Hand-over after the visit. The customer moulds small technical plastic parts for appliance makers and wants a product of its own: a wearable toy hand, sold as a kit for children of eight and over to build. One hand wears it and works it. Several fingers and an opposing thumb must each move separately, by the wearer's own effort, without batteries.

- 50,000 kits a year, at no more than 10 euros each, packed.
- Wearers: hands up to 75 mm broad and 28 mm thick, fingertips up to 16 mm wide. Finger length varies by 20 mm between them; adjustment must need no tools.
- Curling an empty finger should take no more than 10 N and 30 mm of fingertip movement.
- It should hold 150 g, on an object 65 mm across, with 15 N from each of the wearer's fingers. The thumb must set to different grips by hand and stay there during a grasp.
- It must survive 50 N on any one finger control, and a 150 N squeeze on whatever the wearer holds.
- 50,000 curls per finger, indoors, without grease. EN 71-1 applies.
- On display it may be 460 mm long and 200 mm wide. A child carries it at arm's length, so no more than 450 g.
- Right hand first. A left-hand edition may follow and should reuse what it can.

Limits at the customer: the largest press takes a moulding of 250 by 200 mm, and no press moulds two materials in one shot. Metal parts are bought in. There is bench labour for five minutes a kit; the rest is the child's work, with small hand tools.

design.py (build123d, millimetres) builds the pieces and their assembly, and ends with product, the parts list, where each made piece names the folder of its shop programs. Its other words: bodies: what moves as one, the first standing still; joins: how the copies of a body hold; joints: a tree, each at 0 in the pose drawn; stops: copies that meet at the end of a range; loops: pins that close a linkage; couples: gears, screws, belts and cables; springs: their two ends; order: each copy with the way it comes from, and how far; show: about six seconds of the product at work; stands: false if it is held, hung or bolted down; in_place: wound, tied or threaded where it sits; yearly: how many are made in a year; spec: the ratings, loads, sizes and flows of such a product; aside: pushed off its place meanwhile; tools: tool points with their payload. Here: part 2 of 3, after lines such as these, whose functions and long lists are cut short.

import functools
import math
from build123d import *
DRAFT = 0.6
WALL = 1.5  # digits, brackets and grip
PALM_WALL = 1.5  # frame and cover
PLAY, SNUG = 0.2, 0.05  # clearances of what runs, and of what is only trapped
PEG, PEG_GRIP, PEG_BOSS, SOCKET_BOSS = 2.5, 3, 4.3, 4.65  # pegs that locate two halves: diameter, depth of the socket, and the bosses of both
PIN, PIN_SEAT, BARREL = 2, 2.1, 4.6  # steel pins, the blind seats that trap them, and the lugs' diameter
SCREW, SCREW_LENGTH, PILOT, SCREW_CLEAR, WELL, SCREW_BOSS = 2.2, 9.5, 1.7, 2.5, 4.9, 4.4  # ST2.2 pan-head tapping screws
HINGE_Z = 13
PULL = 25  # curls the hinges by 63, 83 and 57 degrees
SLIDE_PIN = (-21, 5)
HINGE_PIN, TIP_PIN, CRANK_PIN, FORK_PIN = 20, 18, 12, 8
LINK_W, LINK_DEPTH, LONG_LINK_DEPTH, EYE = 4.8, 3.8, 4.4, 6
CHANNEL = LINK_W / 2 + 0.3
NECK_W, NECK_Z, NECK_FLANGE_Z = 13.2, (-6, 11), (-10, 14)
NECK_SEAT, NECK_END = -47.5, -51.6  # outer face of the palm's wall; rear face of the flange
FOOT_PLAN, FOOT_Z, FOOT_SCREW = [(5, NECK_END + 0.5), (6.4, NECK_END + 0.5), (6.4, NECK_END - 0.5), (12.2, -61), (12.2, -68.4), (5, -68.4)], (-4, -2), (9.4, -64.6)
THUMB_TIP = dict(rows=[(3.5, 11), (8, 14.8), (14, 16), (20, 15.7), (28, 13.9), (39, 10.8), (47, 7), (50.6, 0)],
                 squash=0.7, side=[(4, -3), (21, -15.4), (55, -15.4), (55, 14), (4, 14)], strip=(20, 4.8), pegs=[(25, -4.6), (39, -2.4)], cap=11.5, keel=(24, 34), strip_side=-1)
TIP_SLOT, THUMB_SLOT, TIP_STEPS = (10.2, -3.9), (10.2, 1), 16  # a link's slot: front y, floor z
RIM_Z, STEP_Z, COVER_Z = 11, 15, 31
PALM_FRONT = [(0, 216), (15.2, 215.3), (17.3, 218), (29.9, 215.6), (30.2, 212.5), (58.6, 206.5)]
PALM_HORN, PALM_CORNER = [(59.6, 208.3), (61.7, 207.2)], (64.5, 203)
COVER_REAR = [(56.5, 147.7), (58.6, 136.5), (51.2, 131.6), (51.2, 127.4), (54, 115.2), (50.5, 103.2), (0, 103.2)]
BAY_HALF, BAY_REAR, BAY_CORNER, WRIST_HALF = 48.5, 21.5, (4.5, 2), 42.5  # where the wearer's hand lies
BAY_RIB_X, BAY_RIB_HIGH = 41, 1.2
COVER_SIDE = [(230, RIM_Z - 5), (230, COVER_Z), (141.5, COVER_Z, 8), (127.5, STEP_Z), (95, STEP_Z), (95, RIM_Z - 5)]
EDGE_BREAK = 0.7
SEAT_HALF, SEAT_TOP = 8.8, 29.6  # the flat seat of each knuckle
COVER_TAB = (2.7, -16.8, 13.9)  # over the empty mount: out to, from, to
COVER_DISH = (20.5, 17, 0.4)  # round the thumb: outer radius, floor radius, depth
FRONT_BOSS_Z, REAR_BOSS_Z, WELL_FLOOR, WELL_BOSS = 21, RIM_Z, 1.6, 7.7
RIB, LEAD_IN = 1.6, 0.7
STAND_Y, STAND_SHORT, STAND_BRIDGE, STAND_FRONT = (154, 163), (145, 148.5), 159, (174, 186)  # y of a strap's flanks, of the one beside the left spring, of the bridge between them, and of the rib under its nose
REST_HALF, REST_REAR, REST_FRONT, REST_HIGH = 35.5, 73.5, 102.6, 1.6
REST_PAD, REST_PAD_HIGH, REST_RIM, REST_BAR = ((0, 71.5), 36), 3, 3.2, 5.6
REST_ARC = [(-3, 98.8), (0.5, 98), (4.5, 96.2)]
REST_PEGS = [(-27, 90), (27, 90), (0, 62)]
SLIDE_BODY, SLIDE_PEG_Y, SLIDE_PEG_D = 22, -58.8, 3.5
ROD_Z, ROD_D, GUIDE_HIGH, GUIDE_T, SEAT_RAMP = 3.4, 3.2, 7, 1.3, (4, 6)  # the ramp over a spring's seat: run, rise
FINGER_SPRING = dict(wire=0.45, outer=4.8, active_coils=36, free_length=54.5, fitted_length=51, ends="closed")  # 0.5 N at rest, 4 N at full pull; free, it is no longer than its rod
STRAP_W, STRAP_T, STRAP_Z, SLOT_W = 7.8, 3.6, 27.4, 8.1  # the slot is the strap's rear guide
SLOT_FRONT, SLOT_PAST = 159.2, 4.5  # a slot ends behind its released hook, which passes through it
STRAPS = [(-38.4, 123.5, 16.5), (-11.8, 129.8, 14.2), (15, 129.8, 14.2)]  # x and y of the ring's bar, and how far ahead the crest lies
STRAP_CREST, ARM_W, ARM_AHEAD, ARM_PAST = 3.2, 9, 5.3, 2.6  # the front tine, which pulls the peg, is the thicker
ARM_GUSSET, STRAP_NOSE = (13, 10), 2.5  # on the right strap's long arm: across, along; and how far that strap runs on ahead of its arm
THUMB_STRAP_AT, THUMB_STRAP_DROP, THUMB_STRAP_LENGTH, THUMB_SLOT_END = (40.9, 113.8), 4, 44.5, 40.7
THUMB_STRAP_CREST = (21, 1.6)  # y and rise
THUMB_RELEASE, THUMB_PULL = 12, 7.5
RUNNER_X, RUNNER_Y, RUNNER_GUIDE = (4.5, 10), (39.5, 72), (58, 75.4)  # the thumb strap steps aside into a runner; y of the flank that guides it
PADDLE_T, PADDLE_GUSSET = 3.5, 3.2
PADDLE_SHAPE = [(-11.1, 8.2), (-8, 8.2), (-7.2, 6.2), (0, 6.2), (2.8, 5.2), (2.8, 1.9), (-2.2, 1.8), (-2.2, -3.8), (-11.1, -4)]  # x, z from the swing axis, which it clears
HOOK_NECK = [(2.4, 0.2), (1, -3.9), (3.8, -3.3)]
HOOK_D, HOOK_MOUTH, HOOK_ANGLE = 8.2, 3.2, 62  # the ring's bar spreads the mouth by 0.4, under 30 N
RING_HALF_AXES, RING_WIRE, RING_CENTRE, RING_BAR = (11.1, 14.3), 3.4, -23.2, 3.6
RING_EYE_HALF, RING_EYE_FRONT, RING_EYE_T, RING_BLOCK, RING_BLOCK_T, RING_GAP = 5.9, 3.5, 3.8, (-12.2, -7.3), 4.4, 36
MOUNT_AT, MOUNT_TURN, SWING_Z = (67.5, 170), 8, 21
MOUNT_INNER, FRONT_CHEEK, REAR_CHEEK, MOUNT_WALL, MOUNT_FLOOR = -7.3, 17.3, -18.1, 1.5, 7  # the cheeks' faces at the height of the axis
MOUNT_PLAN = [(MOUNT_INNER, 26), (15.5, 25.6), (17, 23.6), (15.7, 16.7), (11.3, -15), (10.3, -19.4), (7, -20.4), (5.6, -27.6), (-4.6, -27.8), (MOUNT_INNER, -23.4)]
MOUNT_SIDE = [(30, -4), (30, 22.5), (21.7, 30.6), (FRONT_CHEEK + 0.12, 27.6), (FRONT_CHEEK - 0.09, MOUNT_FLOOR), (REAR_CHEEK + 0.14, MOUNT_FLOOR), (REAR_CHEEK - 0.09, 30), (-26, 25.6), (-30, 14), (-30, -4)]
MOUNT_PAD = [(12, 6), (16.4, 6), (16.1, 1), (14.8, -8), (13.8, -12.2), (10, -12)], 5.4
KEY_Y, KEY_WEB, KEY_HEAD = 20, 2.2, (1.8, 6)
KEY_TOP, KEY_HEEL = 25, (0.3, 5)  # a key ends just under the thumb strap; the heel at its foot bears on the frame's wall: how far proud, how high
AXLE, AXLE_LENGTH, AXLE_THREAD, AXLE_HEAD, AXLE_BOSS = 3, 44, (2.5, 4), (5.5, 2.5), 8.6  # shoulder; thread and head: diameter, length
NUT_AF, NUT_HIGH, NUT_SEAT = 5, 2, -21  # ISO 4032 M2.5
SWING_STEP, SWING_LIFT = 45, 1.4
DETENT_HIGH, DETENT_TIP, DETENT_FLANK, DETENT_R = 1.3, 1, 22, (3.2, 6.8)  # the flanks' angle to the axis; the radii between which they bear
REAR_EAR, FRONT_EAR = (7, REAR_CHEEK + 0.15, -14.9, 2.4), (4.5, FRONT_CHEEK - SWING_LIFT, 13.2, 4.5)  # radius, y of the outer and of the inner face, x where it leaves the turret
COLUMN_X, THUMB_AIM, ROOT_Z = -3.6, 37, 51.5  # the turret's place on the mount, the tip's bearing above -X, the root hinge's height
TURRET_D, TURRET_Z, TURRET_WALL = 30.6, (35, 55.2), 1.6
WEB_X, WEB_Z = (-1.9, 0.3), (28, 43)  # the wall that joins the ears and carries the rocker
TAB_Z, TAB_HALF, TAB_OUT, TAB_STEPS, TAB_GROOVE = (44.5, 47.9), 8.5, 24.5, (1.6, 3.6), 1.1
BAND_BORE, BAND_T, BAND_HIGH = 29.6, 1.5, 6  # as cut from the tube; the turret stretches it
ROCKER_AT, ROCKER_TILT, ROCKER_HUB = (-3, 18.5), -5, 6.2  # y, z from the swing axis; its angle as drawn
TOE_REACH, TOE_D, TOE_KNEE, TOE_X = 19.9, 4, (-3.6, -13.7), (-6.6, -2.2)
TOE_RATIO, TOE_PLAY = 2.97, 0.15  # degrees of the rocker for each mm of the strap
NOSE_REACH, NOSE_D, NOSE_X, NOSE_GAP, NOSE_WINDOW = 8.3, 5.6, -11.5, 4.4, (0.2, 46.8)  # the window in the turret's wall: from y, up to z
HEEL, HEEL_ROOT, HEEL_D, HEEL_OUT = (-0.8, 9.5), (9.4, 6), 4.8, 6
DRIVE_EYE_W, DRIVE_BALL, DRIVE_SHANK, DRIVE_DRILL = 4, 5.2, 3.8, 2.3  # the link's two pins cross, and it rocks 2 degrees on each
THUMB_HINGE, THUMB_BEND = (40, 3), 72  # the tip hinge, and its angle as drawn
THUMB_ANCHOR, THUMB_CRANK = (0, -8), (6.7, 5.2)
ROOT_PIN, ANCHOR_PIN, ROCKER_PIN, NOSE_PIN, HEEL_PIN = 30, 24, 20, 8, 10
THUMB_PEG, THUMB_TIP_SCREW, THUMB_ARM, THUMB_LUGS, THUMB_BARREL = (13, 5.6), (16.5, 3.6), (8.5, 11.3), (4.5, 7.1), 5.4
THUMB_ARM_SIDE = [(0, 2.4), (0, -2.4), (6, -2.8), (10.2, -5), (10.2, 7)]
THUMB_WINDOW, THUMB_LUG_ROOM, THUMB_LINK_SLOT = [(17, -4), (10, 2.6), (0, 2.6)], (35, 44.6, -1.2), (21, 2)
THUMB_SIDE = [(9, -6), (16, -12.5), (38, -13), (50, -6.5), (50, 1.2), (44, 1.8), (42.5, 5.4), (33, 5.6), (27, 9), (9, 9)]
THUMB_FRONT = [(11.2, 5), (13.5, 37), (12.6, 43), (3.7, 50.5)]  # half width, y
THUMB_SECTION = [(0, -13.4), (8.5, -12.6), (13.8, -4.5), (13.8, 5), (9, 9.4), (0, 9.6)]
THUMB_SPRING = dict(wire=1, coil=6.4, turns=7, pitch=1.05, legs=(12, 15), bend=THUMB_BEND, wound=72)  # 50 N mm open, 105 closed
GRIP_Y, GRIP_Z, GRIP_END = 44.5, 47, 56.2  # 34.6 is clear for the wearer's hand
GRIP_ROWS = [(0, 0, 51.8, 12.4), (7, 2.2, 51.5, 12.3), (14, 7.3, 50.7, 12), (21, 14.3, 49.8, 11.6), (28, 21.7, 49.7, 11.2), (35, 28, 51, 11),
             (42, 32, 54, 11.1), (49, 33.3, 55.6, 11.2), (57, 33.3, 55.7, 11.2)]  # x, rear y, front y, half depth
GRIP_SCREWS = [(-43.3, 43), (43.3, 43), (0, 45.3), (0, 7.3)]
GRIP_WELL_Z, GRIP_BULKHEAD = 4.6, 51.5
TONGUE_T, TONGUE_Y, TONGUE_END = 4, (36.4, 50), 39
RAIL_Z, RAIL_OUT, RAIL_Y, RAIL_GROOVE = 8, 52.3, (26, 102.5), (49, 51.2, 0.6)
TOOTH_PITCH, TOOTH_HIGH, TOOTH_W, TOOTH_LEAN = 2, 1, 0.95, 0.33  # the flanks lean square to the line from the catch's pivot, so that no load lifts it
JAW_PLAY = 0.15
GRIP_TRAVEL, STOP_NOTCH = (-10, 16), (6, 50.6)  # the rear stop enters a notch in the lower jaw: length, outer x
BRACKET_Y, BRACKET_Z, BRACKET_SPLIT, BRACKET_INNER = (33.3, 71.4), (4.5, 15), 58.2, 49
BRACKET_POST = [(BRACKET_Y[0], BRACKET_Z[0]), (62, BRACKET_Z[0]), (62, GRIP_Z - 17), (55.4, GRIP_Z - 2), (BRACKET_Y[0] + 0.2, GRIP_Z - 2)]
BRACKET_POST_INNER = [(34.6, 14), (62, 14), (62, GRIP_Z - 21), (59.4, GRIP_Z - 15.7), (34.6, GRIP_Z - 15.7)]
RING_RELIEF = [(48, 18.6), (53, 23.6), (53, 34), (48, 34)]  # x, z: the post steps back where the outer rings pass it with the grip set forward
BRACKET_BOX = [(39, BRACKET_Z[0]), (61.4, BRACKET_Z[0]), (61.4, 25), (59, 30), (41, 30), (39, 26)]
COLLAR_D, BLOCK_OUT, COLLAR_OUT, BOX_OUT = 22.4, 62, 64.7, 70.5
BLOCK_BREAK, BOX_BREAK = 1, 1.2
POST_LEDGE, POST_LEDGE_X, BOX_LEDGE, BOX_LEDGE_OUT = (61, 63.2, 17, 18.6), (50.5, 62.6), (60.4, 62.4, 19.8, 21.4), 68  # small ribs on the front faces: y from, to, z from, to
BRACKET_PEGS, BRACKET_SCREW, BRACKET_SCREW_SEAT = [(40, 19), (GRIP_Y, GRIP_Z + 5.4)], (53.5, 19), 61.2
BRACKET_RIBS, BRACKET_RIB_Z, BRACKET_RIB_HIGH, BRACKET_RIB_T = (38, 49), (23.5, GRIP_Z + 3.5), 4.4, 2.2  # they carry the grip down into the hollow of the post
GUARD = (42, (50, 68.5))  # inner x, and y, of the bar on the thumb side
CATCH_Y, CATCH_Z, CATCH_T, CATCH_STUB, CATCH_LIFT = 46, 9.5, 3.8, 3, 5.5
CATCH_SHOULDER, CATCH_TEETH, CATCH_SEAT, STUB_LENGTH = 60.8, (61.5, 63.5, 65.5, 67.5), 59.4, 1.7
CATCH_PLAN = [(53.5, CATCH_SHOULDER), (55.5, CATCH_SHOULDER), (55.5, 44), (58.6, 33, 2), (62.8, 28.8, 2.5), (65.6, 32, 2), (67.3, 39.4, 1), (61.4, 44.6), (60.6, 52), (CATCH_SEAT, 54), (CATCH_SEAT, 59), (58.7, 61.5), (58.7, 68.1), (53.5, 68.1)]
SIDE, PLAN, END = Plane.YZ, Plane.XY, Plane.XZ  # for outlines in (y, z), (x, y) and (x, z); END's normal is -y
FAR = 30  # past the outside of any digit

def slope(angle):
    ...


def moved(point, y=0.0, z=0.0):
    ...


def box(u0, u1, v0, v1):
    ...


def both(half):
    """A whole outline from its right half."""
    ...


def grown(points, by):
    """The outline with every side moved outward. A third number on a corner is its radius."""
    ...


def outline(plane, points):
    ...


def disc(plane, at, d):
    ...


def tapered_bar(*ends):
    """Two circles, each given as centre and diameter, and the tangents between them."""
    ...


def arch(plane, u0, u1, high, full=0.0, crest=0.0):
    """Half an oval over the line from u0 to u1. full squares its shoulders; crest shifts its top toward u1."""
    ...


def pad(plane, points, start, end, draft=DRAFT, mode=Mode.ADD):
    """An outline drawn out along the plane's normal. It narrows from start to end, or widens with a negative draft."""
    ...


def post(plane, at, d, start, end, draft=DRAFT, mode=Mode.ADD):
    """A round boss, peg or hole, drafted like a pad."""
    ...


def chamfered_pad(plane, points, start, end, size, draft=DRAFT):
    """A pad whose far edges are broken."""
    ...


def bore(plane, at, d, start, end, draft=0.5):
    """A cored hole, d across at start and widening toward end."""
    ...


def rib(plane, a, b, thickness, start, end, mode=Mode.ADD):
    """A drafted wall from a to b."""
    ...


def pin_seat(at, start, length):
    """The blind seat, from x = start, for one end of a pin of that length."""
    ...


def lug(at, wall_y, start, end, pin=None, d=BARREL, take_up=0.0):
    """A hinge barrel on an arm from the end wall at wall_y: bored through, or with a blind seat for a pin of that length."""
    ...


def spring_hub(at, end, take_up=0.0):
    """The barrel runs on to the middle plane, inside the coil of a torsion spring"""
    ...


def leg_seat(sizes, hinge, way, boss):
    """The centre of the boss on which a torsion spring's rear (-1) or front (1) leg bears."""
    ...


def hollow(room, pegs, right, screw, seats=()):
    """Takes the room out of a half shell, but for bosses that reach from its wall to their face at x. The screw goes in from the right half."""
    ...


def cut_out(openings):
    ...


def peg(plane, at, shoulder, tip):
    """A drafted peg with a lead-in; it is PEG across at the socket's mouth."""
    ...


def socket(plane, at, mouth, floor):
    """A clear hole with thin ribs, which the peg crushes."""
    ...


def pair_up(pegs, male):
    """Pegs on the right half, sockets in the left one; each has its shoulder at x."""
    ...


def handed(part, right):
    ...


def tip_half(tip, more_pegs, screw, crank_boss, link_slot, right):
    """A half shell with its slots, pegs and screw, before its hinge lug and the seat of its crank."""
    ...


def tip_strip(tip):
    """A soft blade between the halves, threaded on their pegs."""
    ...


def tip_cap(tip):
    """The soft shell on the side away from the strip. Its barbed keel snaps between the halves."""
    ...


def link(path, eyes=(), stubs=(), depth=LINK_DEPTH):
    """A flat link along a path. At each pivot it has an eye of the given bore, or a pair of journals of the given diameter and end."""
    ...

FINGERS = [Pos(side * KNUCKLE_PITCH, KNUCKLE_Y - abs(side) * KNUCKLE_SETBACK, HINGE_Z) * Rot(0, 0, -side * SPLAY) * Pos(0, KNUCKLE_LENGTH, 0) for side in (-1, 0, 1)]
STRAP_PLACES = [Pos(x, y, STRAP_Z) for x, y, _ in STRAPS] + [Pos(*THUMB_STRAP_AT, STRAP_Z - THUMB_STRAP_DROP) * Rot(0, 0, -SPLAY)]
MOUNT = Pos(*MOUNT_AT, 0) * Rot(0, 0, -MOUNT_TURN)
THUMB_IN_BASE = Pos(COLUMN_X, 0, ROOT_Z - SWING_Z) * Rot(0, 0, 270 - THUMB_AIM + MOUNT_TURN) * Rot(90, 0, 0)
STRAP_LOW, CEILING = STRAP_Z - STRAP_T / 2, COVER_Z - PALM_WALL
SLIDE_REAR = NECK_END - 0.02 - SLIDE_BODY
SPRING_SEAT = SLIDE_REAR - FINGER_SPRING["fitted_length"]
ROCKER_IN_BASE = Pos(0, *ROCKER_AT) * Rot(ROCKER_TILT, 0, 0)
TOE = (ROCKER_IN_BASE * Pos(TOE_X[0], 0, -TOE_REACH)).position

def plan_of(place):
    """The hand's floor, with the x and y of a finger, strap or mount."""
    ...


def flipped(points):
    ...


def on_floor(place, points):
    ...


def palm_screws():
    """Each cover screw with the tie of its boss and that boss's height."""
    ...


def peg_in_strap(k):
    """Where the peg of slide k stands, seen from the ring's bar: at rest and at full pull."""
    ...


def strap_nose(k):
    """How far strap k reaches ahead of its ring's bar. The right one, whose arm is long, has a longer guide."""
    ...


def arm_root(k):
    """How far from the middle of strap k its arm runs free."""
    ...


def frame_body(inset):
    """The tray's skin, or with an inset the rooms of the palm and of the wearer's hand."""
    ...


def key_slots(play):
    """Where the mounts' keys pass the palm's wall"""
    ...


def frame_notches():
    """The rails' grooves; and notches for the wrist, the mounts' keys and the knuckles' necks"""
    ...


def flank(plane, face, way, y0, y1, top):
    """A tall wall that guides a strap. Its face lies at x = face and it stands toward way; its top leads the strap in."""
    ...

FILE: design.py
def strap_stands():
    """Each strap lies in the frame on its own bridge and rib, between flanks, before the cover goes on"""
    half, bed, top = STRAP_W / 2 + PLAY, STRAP_LOW - 0.1, STRAP_Z + 1.4
    strap, (inner, outer), rail = plan_of(STRAP_PLACES[3]), RUNNER_X, RUNNER_X[1] - 2.4
    stop, (y0, y1) = RUNNER_Y[0] - THUMB_PULL, RUNNER_GUIDE
    with BuildPart() as stands:
        for k, (x, _, _) in enumerate(STRAPS):
            arm = math.copysign(1, peg_in_strap(k)[0].X)
            for side in (-1, 1):
                flank(PLAN, x + side * half, side, *(STAND_SHORT if (k, side) == (0, -1) else STAND_Y), top)
            rib(PLAN, (x - half - 0.5 if k else x, STAND_BRIDGE), (x + half + 0.5, STAND_BRIDGE), RIB, -0.5, bed)
            rib(PLAN, *[(x - arm * (half - 1.2), y) for y in STAND_FRONT], RIB + 0.1, -0.5, bed)
        rib(strap, (rail, stop - 2), (rail, y1 - 1), RIB + 0.1, -0.5, bed)
        pad(strap, box(half - 0.2, rail + 1.2, stop - 2.6, stop + 0.25), -0.5, STRAP_Z, 0.5)  # the end of the pull
        flank(strap, inner - PLAY, -1, y0, y1, top)
        flank(strap, outer + PLAY, 1, y1 - 3.2, y1, top)
        for y, x0, x1 in ((THUMB_STRAP_LENGTH - 2, 0.6, rail), (y0 + 4, inner - 1, rail), (y1 - 1.6, inner - 1, outer + 1)):
            rib(strap, (x0, y), (x1, y), RIB, -0.5, bed)
    return stands.solids()


def slide_channel():
    """On the floor, with a finger's x and y: the slide's guide, its spring's seat, and the bosses of the knuckle's feet"""
    gap, (run, rise), top = LINK_W / 2 + PLAY, SEAT_RAMP, HINGE_Z + FOOT_Z[0]
    guide, (x, y) = gap + GUIDE_T, FOOT_SCREW
    ramp = [(SPRING_SEAT + 1, GUIDE_HIGH + 0.1), (SPRING_SEAT, GUIDE_HIGH + 0.1), (SPRING_SEAT - run, GUIDE_HIGH + rise), (SPRING_SEAT + 1, GUIDE_HIGH + rise)]
    with BuildPart() as channel:
        pad(PLAN, box(-guide, guide, SPRING_SEAT - 1, NECK_END - 3), -0.5, GUIDE_HIGH)
        pad(PLAN, box(-guide + 0.1, guide - 0.1, SPRING_SEAT - run - 1, SPRING_SEAT + 0.1), -0.5, GUIDE_HIGH + rise - 1)
        pad(SIDE, ramp, -guide, guide, 0, Mode.SUBTRACT)  # it draws the spring in as the finger is lowered
        pad(PLAN, box(-gap, gap, SPRING_SEAT, NECK_END), 0, COVER_Z, -0.5, Mode.SUBTRACT)
        pad(PLAN, box(-ROD_D / 2 - 0.15, ROD_D / 2 + 0.15, SPRING_SEAT - run - 2, SPRING_SEAT + 1), ROD_Z - ROD_D / 2 - 0.15, STEP_Z, -DRAFT, Mode.SUBTRACT)
        for side in (-1, 1):
            post(PLAN, (side * x, y), SCREW_BOSS + 0.4, top, -0.5, -0.5)
            rib(PLAN, (side * x, y), (side * (guide - 0.6), y), RIB, -0.5, GUIDE_HIGH - 0.5)
            bore(PLAN, (side * x, y), PILOT - SNUG, 0.3, top)
    return channel.part


def cover_bosses():
    """For the cover's screws, each tied to the frame's wall"""
    with BuildPart() as bosses:
        for at, tie, z in palm_screws():
            post(PLAN, at, SCREW_BOSS, z, -0.5, -0.5)
            rib(PLAN, at, tie, SCREW_BOSS - 0.8, -0.5, RIM_Z - 0.6)
    return bosses.solids()


def make_frame():
    rail_teeth = [RAIL_Y[0] + 0.5 + k * TOOTH_PITCH for k in range(int((RAIL_Y[1] - RAIL_Y[0]) / TOOTH_PITCH))]
    tooth = [(0, -TOOTH_W / 2), (TOOTH_HIGH, TOOTH_LEAN - TOOTH_W / 2), (TOOTH_HIGH, TOOTH_LEAN + TOOTH_W / 2), (0, TOOTH_W / 2)]
    toothed = [moved(p, RAIL_OUT, y) for y in rail_teeth for p in tooth]
    rail = [(BAY_HALF - 1, toothed[0][1]), *toothed, (RAIL_OUT, RAIL_Y[1]), (BAY_HALF - 1, RAIL_Y[1])]
    wing = on_floor(MOUNT, [(MOUNT_INNER - 2, MOUNT_PLAN[0][1]), *MOUNT_PLAN[1:-1], (MOUNT_INNER - 2, MOUNT_PLAN[-2][1])])
    rear_stop, front_stop = BRACKET_Y[0] + STOP_NOTCH[0] + GRIP_TRAVEL[0], BRACKET_Y[1] + GRIP_TRAVEL[1]
    stops = [(STOP_NOTCH[1] - PLAY, rear_stop - 2, rear_stop), (RAIL_OUT - 0.6, front_stop, front_stop + 2)]
    channel = slide_channel()
    with BuildPart() as frame:
        add(frame_body(0))
        for hand in (list, flipped):
            pad(PLAN, hand(wing), 0, -PALM_WALL + 0.2)
            extrude(outline(PLAN.offset(RIM_Z), hand(rail)), RAIL_Z - RIM_Z, dir=(0, 0, 1))
            for x, y0, y1 in stops:  # the grip's end stops, under the rails
                pad(PLAN, hand(box(BAY_HALF - 1, x, y0, y1)), RAIL_Z + 0.5, BRACKET_Z[0])
        add(frame_body(PALM_WALL), mode=Mode.SUBTRACT)
        cut_out(frame_notches())
        for side in (-1, 1):
            rib(PLAN, (side * BAY_RIB_X, RAIL_Y[0] + 2), (side * BAY_RIB_X, REST_FRONT), RIB, -0.5, BAY_RIB_HIGH)
        add([plan_of(finger) * channel for finger in FINGERS])
        add(strap_stands())
        add(cover_bosses())
        add([post(PLAN, at, PILOT - SNUG, z - SCREW_LENGTH, z, -0.5, Mode.PRIVATE) for at, _, z in palm_screws()], mode=Mode.SUBTRACT)
        for at in REST_PEGS:
            socket(PLAN, at, 0, -PALM_WALL)
    return frame.part


def make_hand_rest():
    """The panel that lies against the back of the wearer's fingers."""
    centre, d = REST_PAD
    with BuildPart() as rest:
        pad(PLAN, [(-REST_HALF, REST_REAR, 5), (REST_HALF, REST_REAR, 5), (REST_HALF, REST_FRONT), (-REST_HALF, REST_FRONT)], 0, REST_HIGH, 5)
        post(PLAN, centre, d + 0.6, 0, REST_PAD_HIGH, 8)
        with BuildSketch(PLAN.offset(REST_PAD_HIGH)):
            with Locations(centre):
                Circle(d / 2 - REST_RIM)
                Rectangle(REST_BAR, d, mode=Mode.SUBTRACT)
        extrude(amount=REST_HIGH - REST_PAD_HIGH, mode=Mode.SUBTRACT)
        with BuildSketch(PLAN.offset(REST_HIGH)):
            SlotArc(Edge.make_three_point_arc(*REST_ARC), 1)
        extrude(amount=-0.4, mode=Mode.SUBTRACT)
        for at in REST_PEGS:
            peg(PLAN, at, 0, -PALM_WALL)
    return rest.part


# ---- Cover

@functools.cache
def cover_body(inset):
    start = RIM_Z - bool(inset)
    out, y0, y1 = COVER_TAB
    right = [*PALM_FRONT, *([] if inset else PALM_HORN), PALM_CORNER]
    tab = flipped(on_floor(MOUNT, [(MOUNT_INNER - 0.35, y0), (out, y0), (out, y1), (MOUNT_INNER - 0.35, y1)]))
    edge = grown([*right, *COVER_REAR, *flipped(COVER_REAR[-2::-1]), *tab, *flipped(right[:0:-1])], -inset)
    lean, top = (COVER_Z - start) * slope(DRAFT), COVER_Z - inset
    with BuildPart() as body:
        levels = ((start, 0), (top, -lean)) if inset else ((start, 0), (top - EDGE_BREAK, -lean), (top + 0.1, -lean - EDGE_BREAK - 0.1))
        loft([outline(PLAN.offset(z), grown(edge, by)) for z, by in levels], ruled=True)
        pad(SIDE, grown(COVER_SIDE, -inset), -80, 80, 0, Mode.INTERSECT)
        for finger in FINGERS:
            pad(plan_of(finger), box(inset - SEAT_HALF, SEAT_HALF - inset, NECK_SEAT - 9, NECK_SEAT - inset), start, SEAT_TOP - inset)
    return body.part


def cover_wells():
    return [post(PLAN, at, WELL, z + WELL_FLOOR, COVER_Z + 1, -DRAFT, Mode.PRIVATE) for at, _, z in palm_screws()]


def cover_notches():
    """For the knuckles' necks, the mounts' keys, the frame's bosses and the thumb strap's paddle"""
    neck = box(-NECK_W / 2 - PLAY, NECK_W / 2 + PLAY, NECK_SEAT - PALM_WALL - 1, NECK_SEAT + 1)
    return [*[pad(plan_of(finger), neck, RIM_Z - 1, HINGE_Z + NECK_Z[1] + SNUG, mode=Mode.PRIVATE) for finger in FINGERS],
            *[pad(PLAN, key, KEY_TOP + SNUG, RIM_Z - 1, -3, Mode.PRIVATE) for key in key_slots(SNUG)],
            *[post(PLAN, at, SCREW_BOSS + 2 * PLAY, z, RIM_Z - 1, -DRAFT, Mode.PRIVATE) for at, _, z in palm_screws() if z > RIM_Z],
            pad(plan_of(MOUNT), box(MOUNT_INNER - 4, MOUNT_INNER + 1, REAR_EAR[2], FRONT_EAR[2] + 0.6), RIM_Z - 1, CEILING, mode=Mode.PRIVATE)]


def bevelled(face, way):
    """The section of a stop or guide under the cover's top: its face, and a lead-in below it."""
    low, back = STRAP_LOW + 0.2, face + way * RIB
    return [(face, CEILING + 0.2), (face + way * 0.02, STRAP_Z), (back - way * 0.8, low), (back - way * 0.04, low), (back, CEILING + 0.2)]


def make_cover():
    column = tuple((MOUNT * Pos(COLUMN_X, 0, 0)).position)[:2]
    with BuildPart() as bosses:
        for at, tie, z in palm_screws():
            post(PLAN, at, WELL_BOSS, z, COVER_Z, -DRAFT)
            rib(PLAN, at, tie, WELL_BOSS - 0.6, COVER_Z, z + 0.1)
    with BuildPart() as cover:
        add(cover_body(0))
        add(cover_body(PALM_WALL) - bosses.part, mode=Mode.SUBTRACT)
        for at, _, z in palm_screws():
            bore(PLAN, at, SCREW_CLEAR, z, z + WELL_FLOOR + 1)
        cut_out(cover_wells() + cover_notches())
        outer, floor, depth = COVER_DISH
        loft([disc(PLAN.offset(COVER_Z - depth), column, 2 * floor), disc(PLAN.offset(COVER_Z + depth), column, 4 * outer - 2 * floor)], ruled=True, mode=Mode.SUBTRACT)

        # Slots; and under the top the straps' end stops and the guides of their noses, bevelled to find them
        for k, (x, y, _) in enumerate(STRAPS):
            pad(PLAN, box(x - SLOT_W / 2, x + SLOT_W / 2, y - SLOT_PAST, SLOT_FRONT), STEP_Z - PALM_WALL - 1, COVER_Z + 1, -DRAFT, Mode.SUBTRACT)
            at_rest, nose = peg_in_strap(k)[0], y + strap_nose(k)
            arm, rear = math.copysign(1, at_rest.X), y + at_rest.Y + ARM_AHEAD - ARM_W - PULL
            pad(END, bevelled(x - arm * (STRAP_W / 2 + PLAY), -arm), PULL + 4 - nose, 1.5 - nose, 0)
            pad(SIDE, bevelled(y + at_rest.Y + ARM_AHEAD, 1), *[x + arm * (arm_root(k) + d) for d in (0.6, 4)], 0)
            pad(PLAN, box(*[x + arm * (arm_root(k) + d) for d in (0.6, 4)], rear - 4, rear), CEILING + 0.2, STRAP_LOW + 0.4)
        strap = plan_of(STRAP_PLACES[3])
        pad(strap, box(-SLOT_W / 2, SLOT_W / 2, THUMB_RELEASE - SLOT_PAST, THUMB_SLOT_END), STEP_Z - PALM_WALL - 1, COVER_Z + 1, -DRAFT, Mode.SUBTRACT)
        pad(Plane(strap.origin, strap.y_dir, strap.x_dir), bevelled(RUNNER_Y[1] + THUMB_RELEASE, 1), *RUNNER_X, 0)
    return cover.part


# ---- Slides, straps and rings

def make_slide():
    """In the finger's frame: a nose through the knuckle, a peg for the strap and a rod for the spring. All of it is"""
    (y, z), floor, top = SLIDE_PIN, 0.1 - HINGE_Z, STRAP_LOW - 0.1 - HINGE_Z
    front = SLIDE_REAR + SLIDE_BODY
    body = [(SLIDE_REAR, floor), (front, floor), (front, top), (SLIDE_PEG_Y + ARM_AHEAD - ARM_W - 1, top), (SLIDE_REAR, floor + GUIDE_HIGH + 2)]
    pocket = grown([(SLIDE_REAR + 2, floor), *body[1:4], (SLIDE_REAR + 2, floor + GUIDE_HIGH + 5)], -2.2)
    with BuildPart() as slide:
        with BuildSketch(SIDE):
            Polygon(*body, align=None)
            Polygon(*box(front - 1, y, z - LINK_DEPTH / 2, z + LINK_DEPTH / 2), align=None)
            with Locations(SLIDE_PIN):
                Circle(EYE / 2)
                Circle(PIN / 2, mode=Mode.SUBTRACT)
        extrude(amount=LINK_W / 2, both=True)
        for way in (-1, 1):
            pad(SIDE, pocket, way * LINK_W, way * WALL / 2, 2, Mode.SUBTRACT)
        extrude(disc(PLAN.offset(top), (0, SLIDE_PEG_Y), SLIDE_PEG_D), STRAP_T - 0.1)
        chamfer(slide.edges().sort_by(Axis.Z)[-1], 0.4)
        extrude(disc(END.offset(-SLIDE_REAR), (0, ROD_Z - HINGE_Z), ROD_D), FINGER_SPRING["free_length"] + 0.5)
        chamfer(slide.edges().sort_by(Axis.Y)[0], 0.5)
    return slide.part


def strap_bar(length, level, crest, rise, flat_from):
    """A strap from its hook at the origin, over its crest, to the flat run whose middle lies at level."""
    top, bottom = level + STRAP_T / 2, level - STRAP_T / 2
    side = [(length, top), (flat_from, top), (crest, top + rise), *HOOK_NECK, (crest + 0.3, bottom + rise - 0.1), (flat_from - 0.3, bottom), (length, bottom)]
    with BuildPart() as bar:
        pad(SIDE, side, 0, STRAP_W / 2)
        post(SIDE, (0, 0), HOOK_D, 0, STRAP_W / 2)
        bore(SIDE, (0, 0), RING_BAR + PLAY, 0, STRAP_W / 2)
        mouth = [(0, -HOOK_MOUTH / 2), (2.4, -HOOK_MOUTH / 2), (6, -HOOK_MOUTH), (6, HOOK_MOUTH), (2.4, HOOK_MOUTH / 2), (0, HOOK_MOUTH / 2)]
        pad(Plane((0, 0, 0), Vector(0, 1, 0).rotate(Axis.X, HOOK_ANGLE), (1, 0, 0)), mouth, 0, STRAP_W / 2, -DRAFT, Mode.SUBTRACT)
        mirror(about=Plane.YZ)
    return bar.part


def finger_strap(k):
    _, y, crest = STRAPS[k]
    at_rest, pulled = peg_in_strap(k)
    way = math.copysign(1, at_rest.X)
    reach = [abs(at_rest.X), abs(pulled.X)]
    slot = (SLIDE_PEG_D + PLAY + SNUG) / 2
    with BuildPart() as strap:
        add(strap_bar(strap_nose(k), 0, crest, STRAP_CREST, SLOT_FRONT - y - 0.4))
        end = way * (max(reach) + ARM_PAST)
        pad(SIDE, box(at_rest.Y + ARM_AHEAD - ARM_W, at_rest.Y + ARM_AHEAD, -STRAP_T / 2, STRAP_T / 2), 0, end)
        if arm_root(k) > STRAP_W / 2:
            rear = at_rest.Y + ARM_AHEAD - ARM_W
            loft([outline(SIDE.offset(way * x), grown(box(y, rear + 1, -STRAP_T / 2, STRAP_T / 2), -x * slope(DRAFT)))
                  for x, y in ((STRAP_W / 2 - 1, rear - ARM_GUSSET[1]), (STRAP_W / 2 + 4, rear - ARM_GUSSET[1] / 3), (arm_root(k), rear))], ruled=True)
        pad(SIDE, box(at_rest.Y - slot, at_rest.Y + slot, -STRAP_T, STRAP_T), way * (min(reach) - SLIDE_PEG_D / 2 - 0.4), end, -0.5, Mode.SUBTRACT)
    return strap.part


def make_left_strap():
    return finger_strap(0)


def make_middle_strap():
    return finger_strap(1)


def make_right_strap():
    return finger_strap(2)


PADDLE_AT = (STRAP_PLACES[3].inverse() * MOUNT * Pos(TOE.X, TOE.Y + TOE_D / 2 + TOE_PLAY, SWING_Z)).position  # where the toe touches it


def make_thumb_strap():
    """Under the cover it steps aside into a long runner, whose paddle reaches out to the swing axis"""
    low, high = THUMB_STRAP_DROP - STRAP_T / 2, THUMB_STRAP_DROP + STRAP_T / 2
    (inner, outer), (rear, front), face = RUNNER_X, RUNNER_Y, PADDLE_AT.Y - (PADDLE_AT.X - RUNNER_X[1]) * slope(0.5)
    shape = [moved(p, PADDLE_AT.X - TOE.X, PADDLE_AT.Z) for p in PADDLE_SHAPE]
    with BuildPart() as paddle:
        pad(SIDE, box(face, face + PADDLE_T, -FAR, high - 0.15), outer - 0.5, FAR, 0.5)
        pad(END, [(outer - 0.5, shape[0][1]), *shape[1:-1], (outer - 0.5, shape[-1][1])], 0, -3 * FAR, 0, Mode.INTERSECT)
    with BuildPart() as strap:
        add(strap_bar(THUMB_STRAP_LENGTH, THUMB_STRAP_DROP, *THUMB_STRAP_CREST, THUMB_SLOT_END - THUMB_RELEASE - 0.4))
        pad(SIDE, box(rear, THUMB_STRAP_LENGTH, low, high), 0, inner)
        pad(SIDE, grown(box(rear, front, low, high), -inner * slope(DRAFT)), inner, outer)
        loft([outline(SIDE.offset(x), grown(box(y, face + 1, low, high), -x * slope(DRAFT))) for x, y in ((outer, face - PADDLE_GUSSET), (outer + PADDLE_GUSSET - 0.4, face))], ruled=True)
        add(paddle.part)
    return strap.part


def make_ring():
    gap = STRAP_W / 2 + PLAY
    (rear, front), half = RING_BLOCK, RING_EYE_T / 2
    with BuildPart() as ring:
        with BuildLine() as path:
            EllipticalCenterArc((0, RING_CENTRE), *RING_HALF_AXES, start_angle=90 + RING_GAP / 2, arc_size=360 - RING_GAP)
        sweep(disc(Plane(path.line @ 0, z_dir=path.line % 0), (0, 0), RING_WIRE), path.line)
        with BuildSketch(SIDE):
            Polygon(*box(rear, front, -RING_BLOCK_T / 2, RING_BLOCK_T / 2), align=None)
            chamfer(vertices(), 0.9)
        extrude(amount=RING_EYE_HALF, both=True)
        for way in (-1, 1):
            pad(SIDE, [(front - 1, -half), (RING_EYE_FRONT, -half, 1.6), (RING_EYE_FRONT, half, 1.6), (front - 1, half)], way * gap, way * RING_EYE_HALF, 0)
        extrude(disc(SIDE, (0, 0), RING_BAR), gap + 0.5, both=True)
    return ring.part


# ---- Thumb mounts and base

def mount_body(inset):
    with BuildPart() as body:
        pad(PLAN, grown(MOUNT_PLAN, -inset), -bool(inset), COVER_Z)
        pad(SIDE, grown(MOUNT_SIDE, -inset), -FAR, FAR, 0, Mode.INTERSECT)
    return body.part

def swing_holes(way):
    """The front cheek's (1) bore for the axle's head and spring; the rear cheek's (-1) for its shoulder, with the nut's pocket"""
    at = (0, SWING_Z)
    with BuildPart() as hole:
        if way > 0:
            post(END, at, AXLE_HEAD[0] + SNUG, 1 - FRONT_CHEEK, -2 * FAR, -0.5)
        else:
            post(END, at, AXLE + SNUG, -REAR_CHEEK - DETENT_HIGH - 1, 1 - NUT_SEAT, -0.5)
            pad(END, [moved(at, *tuple(Vector((NUT_AF + PLAY) / math.sqrt(3), 0).rotate(Axis.Z, 60 * k))[:2]) for k in range(6)], -NUT_SEAT, 2 * FAR, -0.5)
    return hole.part


def detent_section(face, play=0.0):
    """The ridge on the rear cheek, or with play a groove for it: across, and y."""
    tip = DETENT_TIP / 2 + play
    return both([(tip + (DETENT_HIGH + 0.5) * slope(DETENT_FLANK), face - 0.5), (tip, face + DETENT_HIGH)])


def mount(right):
    (head_t, head_w), (heel, heel_high) = KEY_HEAD, KEY_HEEL
    neck = MOUNT_INNER - PALM_WALL - 0.7
    with BuildPart() as cradle:
        add(mount_body(0))
        pad(PLAN, MOUNT_PAD[0], 0, MOUNT_PAD[1], 4)
        for y in (-KEY_Y, KEY_Y):  # keys that drop into the frame's wall; the cover's wall hooks behind their tops, so that the thumb can't tip the mount outward
            key = both([(KEY_WEB / 2, MOUNT_INNER + 1), (KEY_WEB / 2, neck), (head_w / 2, neck), (head_w / 2, neck - head_t)])
            pad(PLAN, [(x, y + across) for across, x in key], 0, KEY_TOP)
            pad(PLAN, box(MOUNT_INNER - heel, MOUNT_INNER + 1, y - head_w / 2, y + head_w / 2), 0, heel_high)
        bosses = [pad(PLAN, box(-AXLE_BOSS / 2, AXLE_BOSS / 2, way * 10, way * FAR), SWING_Z - AXLE_BOSS / 2, COVER_Z, -DRAFT, Mode.PRIVATE) for way in (-1, 1)]
        add(mount_body(MOUNT_WALL).cut(*bosses), mode=Mode.SUBTRACT)
        extrude(outline(PLAN.offset(MOUNT_FLOOR - 0.5), detent_section(REAR_CHEEK)), SWING_Z + DETENT_R[1] - MOUNT_FLOOR + 0.5, dir=(0, 0, 1))
        add([swing_holes(1), swing_holes(-1)], mode=Mode.SUBTRACT)
    return handed(cradle.part, right)


def make_mount_right():
    return mount(True)


def make_mount_left():
    return mount(False)


TURRET_PLAN = Plane((COLUMN_X, 0, 0), Plane(THUMB_IN_BASE).x_dir, (0, 0, 1))  # its v runs against the thumb's z
ROOT_SIDE = Plane(THUMB_IN_BASE.position, Plane(THUMB_IN_BASE).y_dir, Plane(THUMB_IN_BASE).x_dir)
ROCKER_SIDE = Plane((0, *ROCKER_AT), (0, 1, 0), (1, 0, 0))
ROCKER_PIN_X = COLUMN_X - TURRET_D / 2 + 0.6
NOSE_OUT = NOSE_X - NOSE_PIN / 2 - PLAY
TURRET_FOOT, TURRET_RIM, TURRET_WAIST = (z - SWING_Z for z in (*TURRET_Z, TAB_Z[0]))  # it is widest at its tab


def turret_room(wall, mode=Mode.ADD):
    return post(TURRET_PLAN, (0, 0), TURRET_D - 2 * wall, TURRET_RIM, TURRET_FOOT, mode=mode)


def nose_window():
    """In the turret's wall, for the rocker's nose"""
    return pad(PLAN, box(COLUMN_X - TURRET_D / 2 - 0.5, NOSE_X + NOSE_PIN / 2 + 1, NOSE_WINDOW[0], ROCKER_AT[0] + NOSE_REACH + NOSE_D / 2 + 0.7), TURRET_FOOT - 1, NOSE_WINDOW[1] - SWING_Z, mode=Mode.PRIVATE)


def axle_hole(way):
    ear = FRONT_EAR if way > 0 else REAR_EAR
    return post(END, (0, 0), AXLE + 0.12, way * 0.3 - ear[2], -way * 2 * FAR, -0.5, Mode.PRIVATE)


def ear_room(way, mode=Mode.PRIVATE):
    """All that lies under the turret, outside the inner face of the front (1) or rear (-1) ear."""
    r, _, inner, _ = FRONT_EAR if way > 0 else REAR_EAR
    reach = r + 1.5
    side = [(inner, TURRET_FOOT), (inner + way * (TURRET_FOOT + reach) * slope(DRAFT), -reach), (way * FAR, -reach), (way * FAR, TURRET_FOOT)]
    return extrude(outline(SIDE, side), reach, both=True, mode=mode)


def swing_ear(way):
    """It turns on the axle, and is blended into the turret's wall"""
    r, outer, inner, neck = FRONT_EAR if way > 0 else REAR_EAR
    foot = TURRET_FOOT
    with BuildPart() as ear:
        with BuildSketch(END.offset(-outer)):
            with BuildLine():
                ThreePointArc((-r, 0), (0, -r), (r, 0))
                Polyline((r, 0), (r, r), (neck, foot), (-r, foot), (-r, 0))
            make_face()
        extrude(amount=outer - inner)
        ear_room(way, Mode.INTERSECT)
        pad(SIDE, [(outer, foot), (outer, foot + 0.5), (inner - way * 2, foot + 4), (inner - way * 2, foot)], -r, neck, 0)
    return ear.part


def thumb_base_moulding():
    """An open turret on two ears, before its pin holes are drilled. Its origin lies on the swing axis."""
    foot, root, tab_low, tab_high, web_low, web_top = (z - SWING_Z for z in (TURRET_Z[0], ROOT_Z, *TAB_Z, *WEB_Z))
    radius, (rim_w, crown_w) = TURRET_D / 2, TAB_STEPS
    back = -THUMB_ANCHOR[1] - 2.4
    with BuildPart() as room:  # less the seats of the three pins, the ribs beside the link's eye, and the web
        turret_room(TURRET_WALL)
        for way in (-1, 1):
            pad(TURRET_PLAN, box(way * (THUMB_ARM[1] - 0.05), way * FAR, -3.2, 3.2), foot, root + 3, 0.5, Mode.SUBTRACT)
            pad(TURRET_PLAN, box(way * (THUMB_ARM[0] + 0.8), way * FAR, back, FAR), foot, root + 2.4, 0.5, Mode.SUBTRACT)
            pad(TURRET_PLAN, box(way * (CHANNEL - 0.2), way * (CHANNEL + RIB), back, FAR), foot, root + 2.4, 0.5, Mode.SUBTRACT)
        pad(PLAN, box(-FAR, NOSE_OUT - PLAY, -FAR, NOSE_WINDOW[0] + 1), foot, web_top, 0.5, Mode.SUBTRACT)
        pad(PLAN, box(*WEB_X, -FAR, FAR), foot, web_top, 0.5, Mode.SUBTRACT)
    with BuildPart() as web:
        rear, front = REAR_EAR[2], FRONT_EAR[2]
        pad(SIDE, [(rear - 1, foot), (rear - 1, 2), (rear, 2), (rear + 4, web_low), (front + 1, web_low), (front + 1, foot)], *WEB_X, 0)
        pad(PLAN, box(*WEB_X, -FAR, FAR), foot, 0, 0.5, Mode.INTERSECT)
    with BuildPart() as base:
        for end in (foot, TURRET_RIM):
            post(TURRET_PLAN, (0, 0), TURRET_D, TURRET_WAIST, end, 0.8)
        pad(TURRET_PLAN, [(-TAB_HALF, radius - 4), (TAB_HALF, radius - 4), (TAB_HALF, TAB_OUT, 1), (-TAB_HALF, TAB_OUT, 1)], tab_low, tab_low + 1.6, 3)
        pad(TURRET_PLAN, box(rim_w - TAB_HALF, TAB_HALF - rim_w, radius - 4, TAB_OUT - rim_w), tab_low + 1, tab_high - 0.4, 20)
        crown = box(crown_w - TAB_HALF, TAB_HALF - crown_w, radius + 1.3, radius + 4.3)
        pad(TURRET_PLAN, grown(crown, TAB_GROOVE), tab_high, tab_low + 1.8, 3, Mode.SUBTRACT)
        pad(TURRET_PLAN, crown, tab_low + 1, tab_high, 3)
        add([swing_ear(1), swing_ear(-1), web.part])
        add([room.part, nose_window(), axle_hole(1), axle_hole(-1)], mode=Mode.SUBTRACT)
        for turn in range(0, 180, SWING_STEP):  # the rosette
            groove = PLAN.offset(-DETENT_R[1] - 0.6).rotated((0, turn, 0))
            extrude(outline(Plane(groove.z_dir * (-DETENT_R[1] - 0.6), groove.x_dir, groove.z_dir), detent_section(REAR_CHEEK + 0.1, -0.03)), 2 * DETENT_R[1] + 1.2, dir=groove.z_dir, mode=Mode.SUBTRACT)
        post(END, (0, 0), 2 * DETENT_R[0], -REAR_CHEEK - DETENT_HIGH - 0.1, -REAR_CHEEK, -3, Mode.SUBTRACT)
    return base.part


def make_thumb_base():
    with BuildPart() as base:
        add(thumb_base_moulding())
        with BuildSketch(ROOT_SIDE):  # seats of the root, anchor and rocker pins
            with Locations((0, 0), THUMB_ANCHOR):
                Circle(PIN / 2)
        extrude(amount=TURRET_D / 2 + 1, both=True, mode=Mode.SUBTRACT)
        extrude(disc(ROCKER_SIDE.offset(ROCKER_PIN_X - 1), (0, 0), PIN), ROCKER_PIN + 1, mode=Mode.SUBTRACT)
    return base.part


def nose_slot():
    return pad(SIDE, box(ROCKER_HUB / 2 + 1, 2 * FAR, -NOSE_D, NOSE_D), NOSE_X - NOSE_GAP / 2, NOSE_X + NOSE_GAP / 2, 0, Mode.PRIVATE)


def make_thumb_rocker():
    """A bell crank about its origin: the toe points down, the forked nose forward. All of it is"""
    (inner, outer), toe, nose = TOE_X, (0, -TOE_REACH), (NOSE_REACH, 0)
    with BuildPart() as rocker:
        with BuildSketch(SIDE.offset(inner)):
            for ends in ((((0, 0), ROCKER_HUB + 0.8), (TOE_KNEE, TOE_D + 0.1)), ((TOE_KNEE, TOE_D + 0.1), (toe, TOE_D))):
                add(tapered_bar(*ends))
        extrude(amount=outer - inner, taper=DRAFT)
        with BuildSketch(SIDE.offset(inner)):
            add(tapered_bar(((0, 0), ROCKER_HUB), (nose, NOSE_D)))
        extrude(amount=NOSE_OUT - inner, taper=DRAFT)
        add(nose_slot(), mode=Mode.SUBTRACT)
        bore(SIDE, (0, 0), PIN + PLAY - 0.1, inner, outer)
        bore(SIDE, (0, 0), PIN + PLAY - 0.1, inner, NOSE_OUT)
        post(SIDE, nose, PIN, inner, NOSE_OUT, 0, Mode.SUBTRACT)
    return rocker.part


DRIVE_FOOT, DRIVE_HEAD = (ROCKER_IN_BASE * Pos(NOSE_X, NOSE_REACH, 0)).position, (THUMB_IN_BASE * Pos(0, *HEEL)).position
DRIVE_LENGTH = (DRIVE_HEAD - DRIVE_FOOT).length
DRIVE_IN_BASE = Location(Plane(DRIVE_FOOT, Vector(0, 1, 0).cross(DRIVE_HEAD - DRIVE_FOOT), DRIVE_HEAD - DRIVE_FOOT))
DRIVE_CROSS = Plane((0, 0, DRIVE_LENGTH), z_dir=Vector(1, 0, 0).rotate(Axis.Z, 90 - THUMB_AIM + MOUNT_TURN))  # square to the heel's pin


def drive_link_moulding():
    with BuildPart() as bar:
        with BuildSketch(SIDE):
            Circle(NOSE_D / 2)
        extrude(amount=DRIVE_EYE_W / 2, both=True)
        Cylinder(DRIVE_SHANK / 2, DRIVE_LENGTH, align=(Align.CENTER, Align.CENTER, Align.MIN))
        with Locations(DRIVE_CROSS):
            Sphere(DRIVE_BALL / 2)
        for way in (-1, 1):
            bore(SIDE, (0, 0), PIN + PLAY - SNUG, 0, way * DRIVE_EYE_W / 2, 3)
    return bar.part


def make_drive_link():
    """From the rocker's nose, at its origin, up to the thumb's heel. All of it is"""
    with BuildPart() as bar:
        add(drive_link_moulding())
        extrude(disc(DRIVE_CROSS, (0, 0), DRIVE_DRILL), DRIVE_BALL, both=True, mode=Mode.SUBTRACT)
    return bar.part


def make_thumb_band():
    with BuildPart() as band:
        with BuildSketch():
            Circle(BAND_BORE / 2 + BAND_T)
            Circle(BAND_BORE / 2, mode=Mode.SUBTRACT)
        extrude(amount=BAND_HIGH)
    return band.part


# ---- Thumb

@functools.cache
def thumb_body(inset):
    with BuildPart() as body:
        pad(SIDE, grown(THUMB_SIDE, -inset), -bool(inset), FAR / 2)
        pad(PLAN, grown(both(THUMB_FRONT), -inset), -FAR, FAR, 0, Mode.INTERSECT)
        pad(END, grown(both(THUMB_SECTION), -inset), 0, -2 * FAR, 0, Mode.INTERSECT)
    return body.part


def thumb_openings():
    """For the link and for the tip's lugs"""
    (y0, y1, floor), (start, low) = THUMB_LUG_ROOM, THUMB_LINK_SLOT
    return [pad(SIDE, [(0, -FAR), (THUMB_WINDOW[0][0], -FAR), *THUMB_WINDOW], -1, THUMB_ARM[0], mode=Mode.PRIVATE),
            pad(SIDE, box(y0, y1, floor, FAR), -1, THUMB_LUGS[1] + PLAY, mode=Mode.PRIVATE),
            pad(SIDE, box(start, THUMB_HINGE[0], low, FAR), -1, CHANNEL, 0, Mode.PRIVATE)]


THUMB_SCREW = leg_seat(THUMB_SPRING, THUMB_HINGE, -1, SOCKET_BOSS + 0.08)


def thumb_half(right):
    pegs, seat, root = [(THUMB_PEG, 0)], THUMB_LUGS[1] + PLAY, (HEEL_ROOT, HEEL_D + 1)
    with BuildPart() as half:
        add(thumb_body(0))
        hollow(thumb_body(WALL), pegs, right, THUMB_SCREW, [(THUMB_HINGE, THUMB_BARREL, seat), (*root, HEEL_OUT)])
        cut_out(thumb_openings())
        pad(SIDE, THUMB_ARM_SIDE, *THUMB_ARM, 0)
        post(SIDE, (0, 0), THUMB_BARREL, *THUMB_ARM, 0)
        bore(SIDE, (0, 0), PIN + PLAY, *THUMB_ARM)
        with BuildSketch(SIDE.offset(HEEL_OUT)):  # the heel, and the bridge from it to the arm
            add(tapered_bar(root, (HEEL, HEEL_D)))
        extrude(amount=CHANNEL - HEEL_OUT, taper=DRAFT)
        with BuildSketch(SIDE.offset(HEEL_OUT)):
            add(tapered_bar(root, (HEEL, HEEL_D)))
            add(outline(PLAN, THUMB_ARM_SIDE), mode=Mode.INTERSECT)
        extrude(amount=THUMB_ARM[0] - HEEL_OUT)
        pin_seat(HEEL, CHANNEL, HEEL_PIN)
        pin_seat(THUMB_HINGE, seat, HINGE_PIN)
        pair_up(pegs, right)
    return handed(half.part, right)


def make_thumb_right():
    return thumb_half(True)


def make_thumb_left():
    return thumb_half(False)


def thumb_tip_half(right):
    rear, coil = THUMB_TIP["side"][0][0], THUMB_SPRING["coil"] / 2
    with BuildPart() as half:
        add(tip_half(THUMB_TIP, [leg_seat(THUMB_SPRING, (0, 0), 1, PEG_BOSS + 0.08)], THUMB_TIP_SCREW, (THUMB_CRANK, SOCKET_BOSS + 0.6), box(0, *THUMB_SLOT, FAR), right))
        pad(SIDE, box(0, rear + 4, -coil - 0.8, 1 - coil), -1, THUMB_LUGS[0], mode=Mode.SUBTRACT)  # for the spring's leg
        lug((0, 0), rear + 1, *THUMB_LUGS, d=THUMB_BARREL)
        spring_hub((0, 0), THUMB_LUGS[0])
        pin_seat(THUMB_CRANK, CHANNEL, CRANK_PIN)
    return handed(half.part, right)


def make_thumb_tip_right():
    return thumb_tip_half(True)


def make_thumb_tip_left():
    return thumb_tip_half(False)


def make_thumb_strip():
    return tip_strip(THUMB_TIP)


def make_thumb_pad():
    return tip_cap(THUMB_TIP)


THUMB_TIP_PLACE = Pos(0, *THUMB_HINGE) * Rot(THUMB_BEND, 0, 0)


def make_thumb_link():
    crank = tuple((THUMB_TIP_PLACE * Pos(0, *THUMB_CRANK)).position)[1:]
    return link([THUMB_ANCHOR, crank], [(THUMB_ANCHOR, PIN + PLAY), (crank, PIN + PLAY)])


# ---- Grip

@functools.cache
def grip_body(inset, way):
    """The upper (way 1) or lower (way -1) half of the grip, with its parting on z = 0."""
    rows = flipped(GRIP_ROWS[:0:-1]) + GRIP_ROWS
    past = 0.6 if inset else 0.2
    sections = []
    for before, (x, rear, front, depth), after in zip([rows[0], *rows], rows, [*rows[1:], rows[-1]]):
        rear, front = (y + side * inset * math.hypot(1, (after[k] - before[k]) / (after[0] - before[0])) for y, side, k in ((rear, 1, 1), (front, -1, 2)))
        wide = max(front - rear - COLLAR_D, 0) / 30
        plane = Plane((x * (1.01 if inset else 1), 0, -way * past), (0, way, 0), (1, 0, 0))
        sections.append(arch(plane, *sorted((way * rear, way * front)), depth - inset + past, 0.1 * wide, 0.12 * wide * way))
    with BuildPart() as body:
        loft(sections)
        if not inset:
            pad(PLAN, box(-GRIP_END, GRIP_END, -FAR, 3 * FAR), 0, way * FAR, mode=Mode.INTERSECT)
    return body.part


def grip_ribs(way):
    """Bulkheads that clasp the brackets' tongues"""
    with BuildPart() as ribs:
        for side in (-1, 1):
            for x in (GRIP_BULKHEAD, GRIP_SCREWS[1][0])[:1 if way > 0 else 2]:
                rib(PLAN, (side * x, 0), (side * x, 2 * FAR), WALL, way * FAR / 2, way * (TONGUE_T / 2 + SNUG))
            for y0, y1 in ((0, TONGUE_Y[0] - 0.1), (TONGUE_Y[1] + 0.1, 2 * FAR)):
                rib(PLAN, (side * GRIP_BULKHEAD, y0), (side * GRIP_BULKHEAD, y1), WALL, way * FAR / 2, way * 0.2)
    return ribs.solids()


def grip_wells():
    return [post(PLAN, at, WELL, GRIP_WELL_Z, FAR, -DRAFT, Mode.PRIVATE) for at in GRIP_SCREWS]


def make_grip_upper():
    seat = TONGUE_T / 2 + SNUG
    with BuildPart() as shell:
        add(grip_body(0, 1))
        add(grip_body(WALL, 1).cut(*grip_ribs(1), *[post(PLAN, at, WELL_BOSS, seat, FAR, -DRAFT, Mode.PRIVATE) for at in GRIP_SCREWS]), mode=Mode.SUBTRACT)
        cut_out(grip_wells())
        for at in GRIP_SCREWS:
            bore(PLAN, at, SCREW_CLEAR, seat, GRIP_WELL_Z + 1)
    return shell.part


def make_grip_lower():
    seat = TONGUE_T / 2 + SNUG
    with BuildPart() as shell:
        add(grip_body(0, -1))
        add(grip_body(WALL, -1).cut(*grip_ribs(-1), *[post(PLAN, at, SCREW_BOSS, seat, -FAR, -DRAFT, Mode.PRIVATE) for at in GRIP_SCREWS]), mode=Mode.SUBTRACT)
        for at in GRIP_SCREWS:
            post(PLAN, at, SCREW_BOSS, seat, -1, -DRAFT)
            bore(PLAN, at, PILOT - SNUG, GRIP_WELL_Z - SCREW_LENGTH - 0.8, seat)
    return shell.part


BRACKET_BLOCK = [(BRACKET_Y[0], BRACKET_Z[0]), (BRACKET_Y[1], BRACKET_Z[0]), (BRACKET_Y[1], BRACKET_Z[1] - 1.4), (BRACKET_Y[1] - 1.4, BRACKET_Z[1]), (BRACKET_Y[0], BRACKET_Z[1])]
JAW_BACK = RAIL_OUT + TOOTH_HIGH + PLAY
CATCH_ROOM = (CATCH_Z - CATCH_T / 2 - PLAY, CATCH_Z + CATCH_T / 2 + PLAY)


def stub_seat():
    return post(PLAN, (BRACKET_SPLIT, CATCH_Y), CATCH_STUB + 2 * PLAY, CATCH_ROOM[0] - STUB_LENGTH, CATCH_ROOM[1] + STUB_LENGTH, 0, Mode.PRIVATE)


def tongue_hole():
    return post(PLAN, GRIP_SCREWS[1], SCREW_BOSS + 0.2, GRIP_Z + TONGUE_T / 2 + 0.5, -FAR, -0.5, Mode.PRIVATE)


def ring_relief(inset):
    return pad(END, grown(RING_RELIEF, inset), 0, -3 * FAR, 0, Mode.PRIVATE)


def bracket_hollow(inset):
    points = grown([(y, max(z, BRACKET_Z[1] - WALL)) for y, z in BRACKET_POST_INNER], -inset)
    return pad(SIDE, points, BRACKET_SPLIT + 1, BRACKET_INNER + 0.6 + inset, mode=Mode.PRIVATE).cut(ring_relief(inset))


def bracket_openings():
    """Room for the catch, the seat of its stubs, and the window for its teeth"""
    return [pad(SIDE, box(y, BRACKET_Y[1] - 2.6, *CATCH_ROOM), x, BRACKET_SPLIT + 1, -DRAFT, Mode.PRIVATE)
            for y, x in ((BRACKET_Y[0] - 2, JAW_BACK + 1.5), (CATCH_SHOULDER - 2 * PLAY, JAW_BACK - PLAY))] + [stub_seat()]


def bracket_inner(right):
    """The jaws that run on the rail, and the tongue that carries the grip."""
    split = BRACKET_SPLIT
    with BuildPart() as bracket:
        pad(SIDE, BRACKET_BLOCK, split, BRACKET_INNER)
        pad(SIDE, BRACKET_POST_INNER, split, BRACKET_INNER + 0.6)
        cut_out(ring_relief(0))
        pad(SIDE, BRACKET_POST, split, GRIP_END + 0.1)
        pad(SIDE, box(*POST_LEDGE), split, POST_LEDGE_X[0])
        post(SIDE, (GRIP_Y, GRIP_Z), COLLAR_D, split, GRIP_END + 0.1)
        pad(SIDE, box(*TONGUE_Y, GRIP_Z - TONGUE_T / 2, GRIP_Z + TONGUE_T / 2), GRIP_END + 0.2, TONGUE_END, 0.5)
        post(SIDE, BRACKET_PEGS[1], SOCKET_BOSS, GRIP_END + 0.2, split - PEG_GRIP - 1.2)
        add(tongue_hole(), mode=Mode.SUBTRACT)
        if right:
            pad(SIDE, [(GUARD[1][0], RIM_Z + 0.3), (GUARD[1][1], RIM_Z + 0.3), (GUARD[1][1] - 1, BRACKET_Z[1] - 0.2), (GUARD[1][0], BRACKET_Z[1] - 0.2)], BRACKET_INNER + 1, GUARD[0])
        add(bracket_hollow(WALL).cut(*[post(SIDE, at, SOCKET_BOSS, split, BRACKET_INNER, -DRAFT, Mode.PRIVATE) for at in (BRACKET_PEGS[0], BRACKET_SCREW)]), mode=Mode.SUBTRACT)
        bore(SIDE, BRACKET_SCREW, PILOT - SNUG, BRACKET_SCREW_SEAT - SCREW_LENGTH - 0.8, split)
        pad(SIDE, box(0, BRACKET_Y[0] + STOP_NOTCH[0], 0, RAIL_Z), STOP_NOTCH[1], BRACKET_INNER - 1, -DRAFT, Mode.SUBTRACT)
        pad(SIDE, box(0, 3 * FAR, RAIL_Z - JAW_PLAY, RIM_Z + JAW_PLAY), JAW_BACK, BRACKET_INNER - 1, -DRAFT, Mode.SUBTRACT)
        cut_out(bracket_openings())
        for y in BRACKET_RIBS:
            rib(SIDE, (y, BRACKET_RIB_Z[0] - 0.1), (y, BRACKET_POST_INNER[-1][1] - 0.5), BRACKET_RIB_T + 0.2, RING_RELIEF[1][0] + 0.4, split)
            rib(SIDE, (y, BRACKET_RIB_Z[0]), (y, BRACKET_RIB_Z[1]), BRACKET_RIB_T, split, split + BRACKET_RIB_HIGH)
        for at in BRACKET_PEGS:
            socket(SIDE, at, split, split - PEG_GRIP)
    return handed(bracket.part, right)


def make_bracket_right():
    return bracket_inner(True)


def make_bracket_left():
    return bracket_inner(False)


def bracket_cap_body(inset):
    start = BRACKET_SPLIT - bool(inset)
    above = lambda points: grown([(y, max(z, CATCH_ROOM[1] + WALL - inset) if inset else z) for y, z in points], -inset)
    with BuildPart() as body:
        pad(SIDE, above(BRACKET_POST), start, COLLAR_OUT - 0.3 - inset)
        post(SIDE, (GRIP_Y, GRIP_Z), COLLAR_D - 2 * inset, start, COLLAR_OUT - inset)
        chamfered_pad(SIDE, above(BRACKET_BOX), start, BOX_OUT - inset, BOX_BREAK - inset / 2, 1.5)
    return body.part


def bracket_cap_openings():
    """Room for the catch to lift, and the seat of its stubs"""
    lift = (CATCH_PLAN[-2][1] - CATCH_Y) * math.sin(math.radians(CATCH_LIFT))
    return [pad(SIDE, box(y0, y1, *CATCH_ROOM), x, BRACKET_SPLIT - 1, -DRAFT, Mode.PRIVATE)
            for y0, y1, x in ((CATCH_Y, BRACKET_Y[1] - WALL, CATCH_PLAN[-2][0] + lift), (BRACKET_Y[0] - 2, BRACKET_BOX[1][0] - 2, BOX_OUT - WALL))] + [stub_seat()]


def bracket_well():
    """For the screw that holds the cap on against the catch's spring"""
    return post(SIDE, BRACKET_SCREW, WELL, BRACKET_SCREW_SEAT, 3 * FAR, -DRAFT, Mode.PRIVATE)
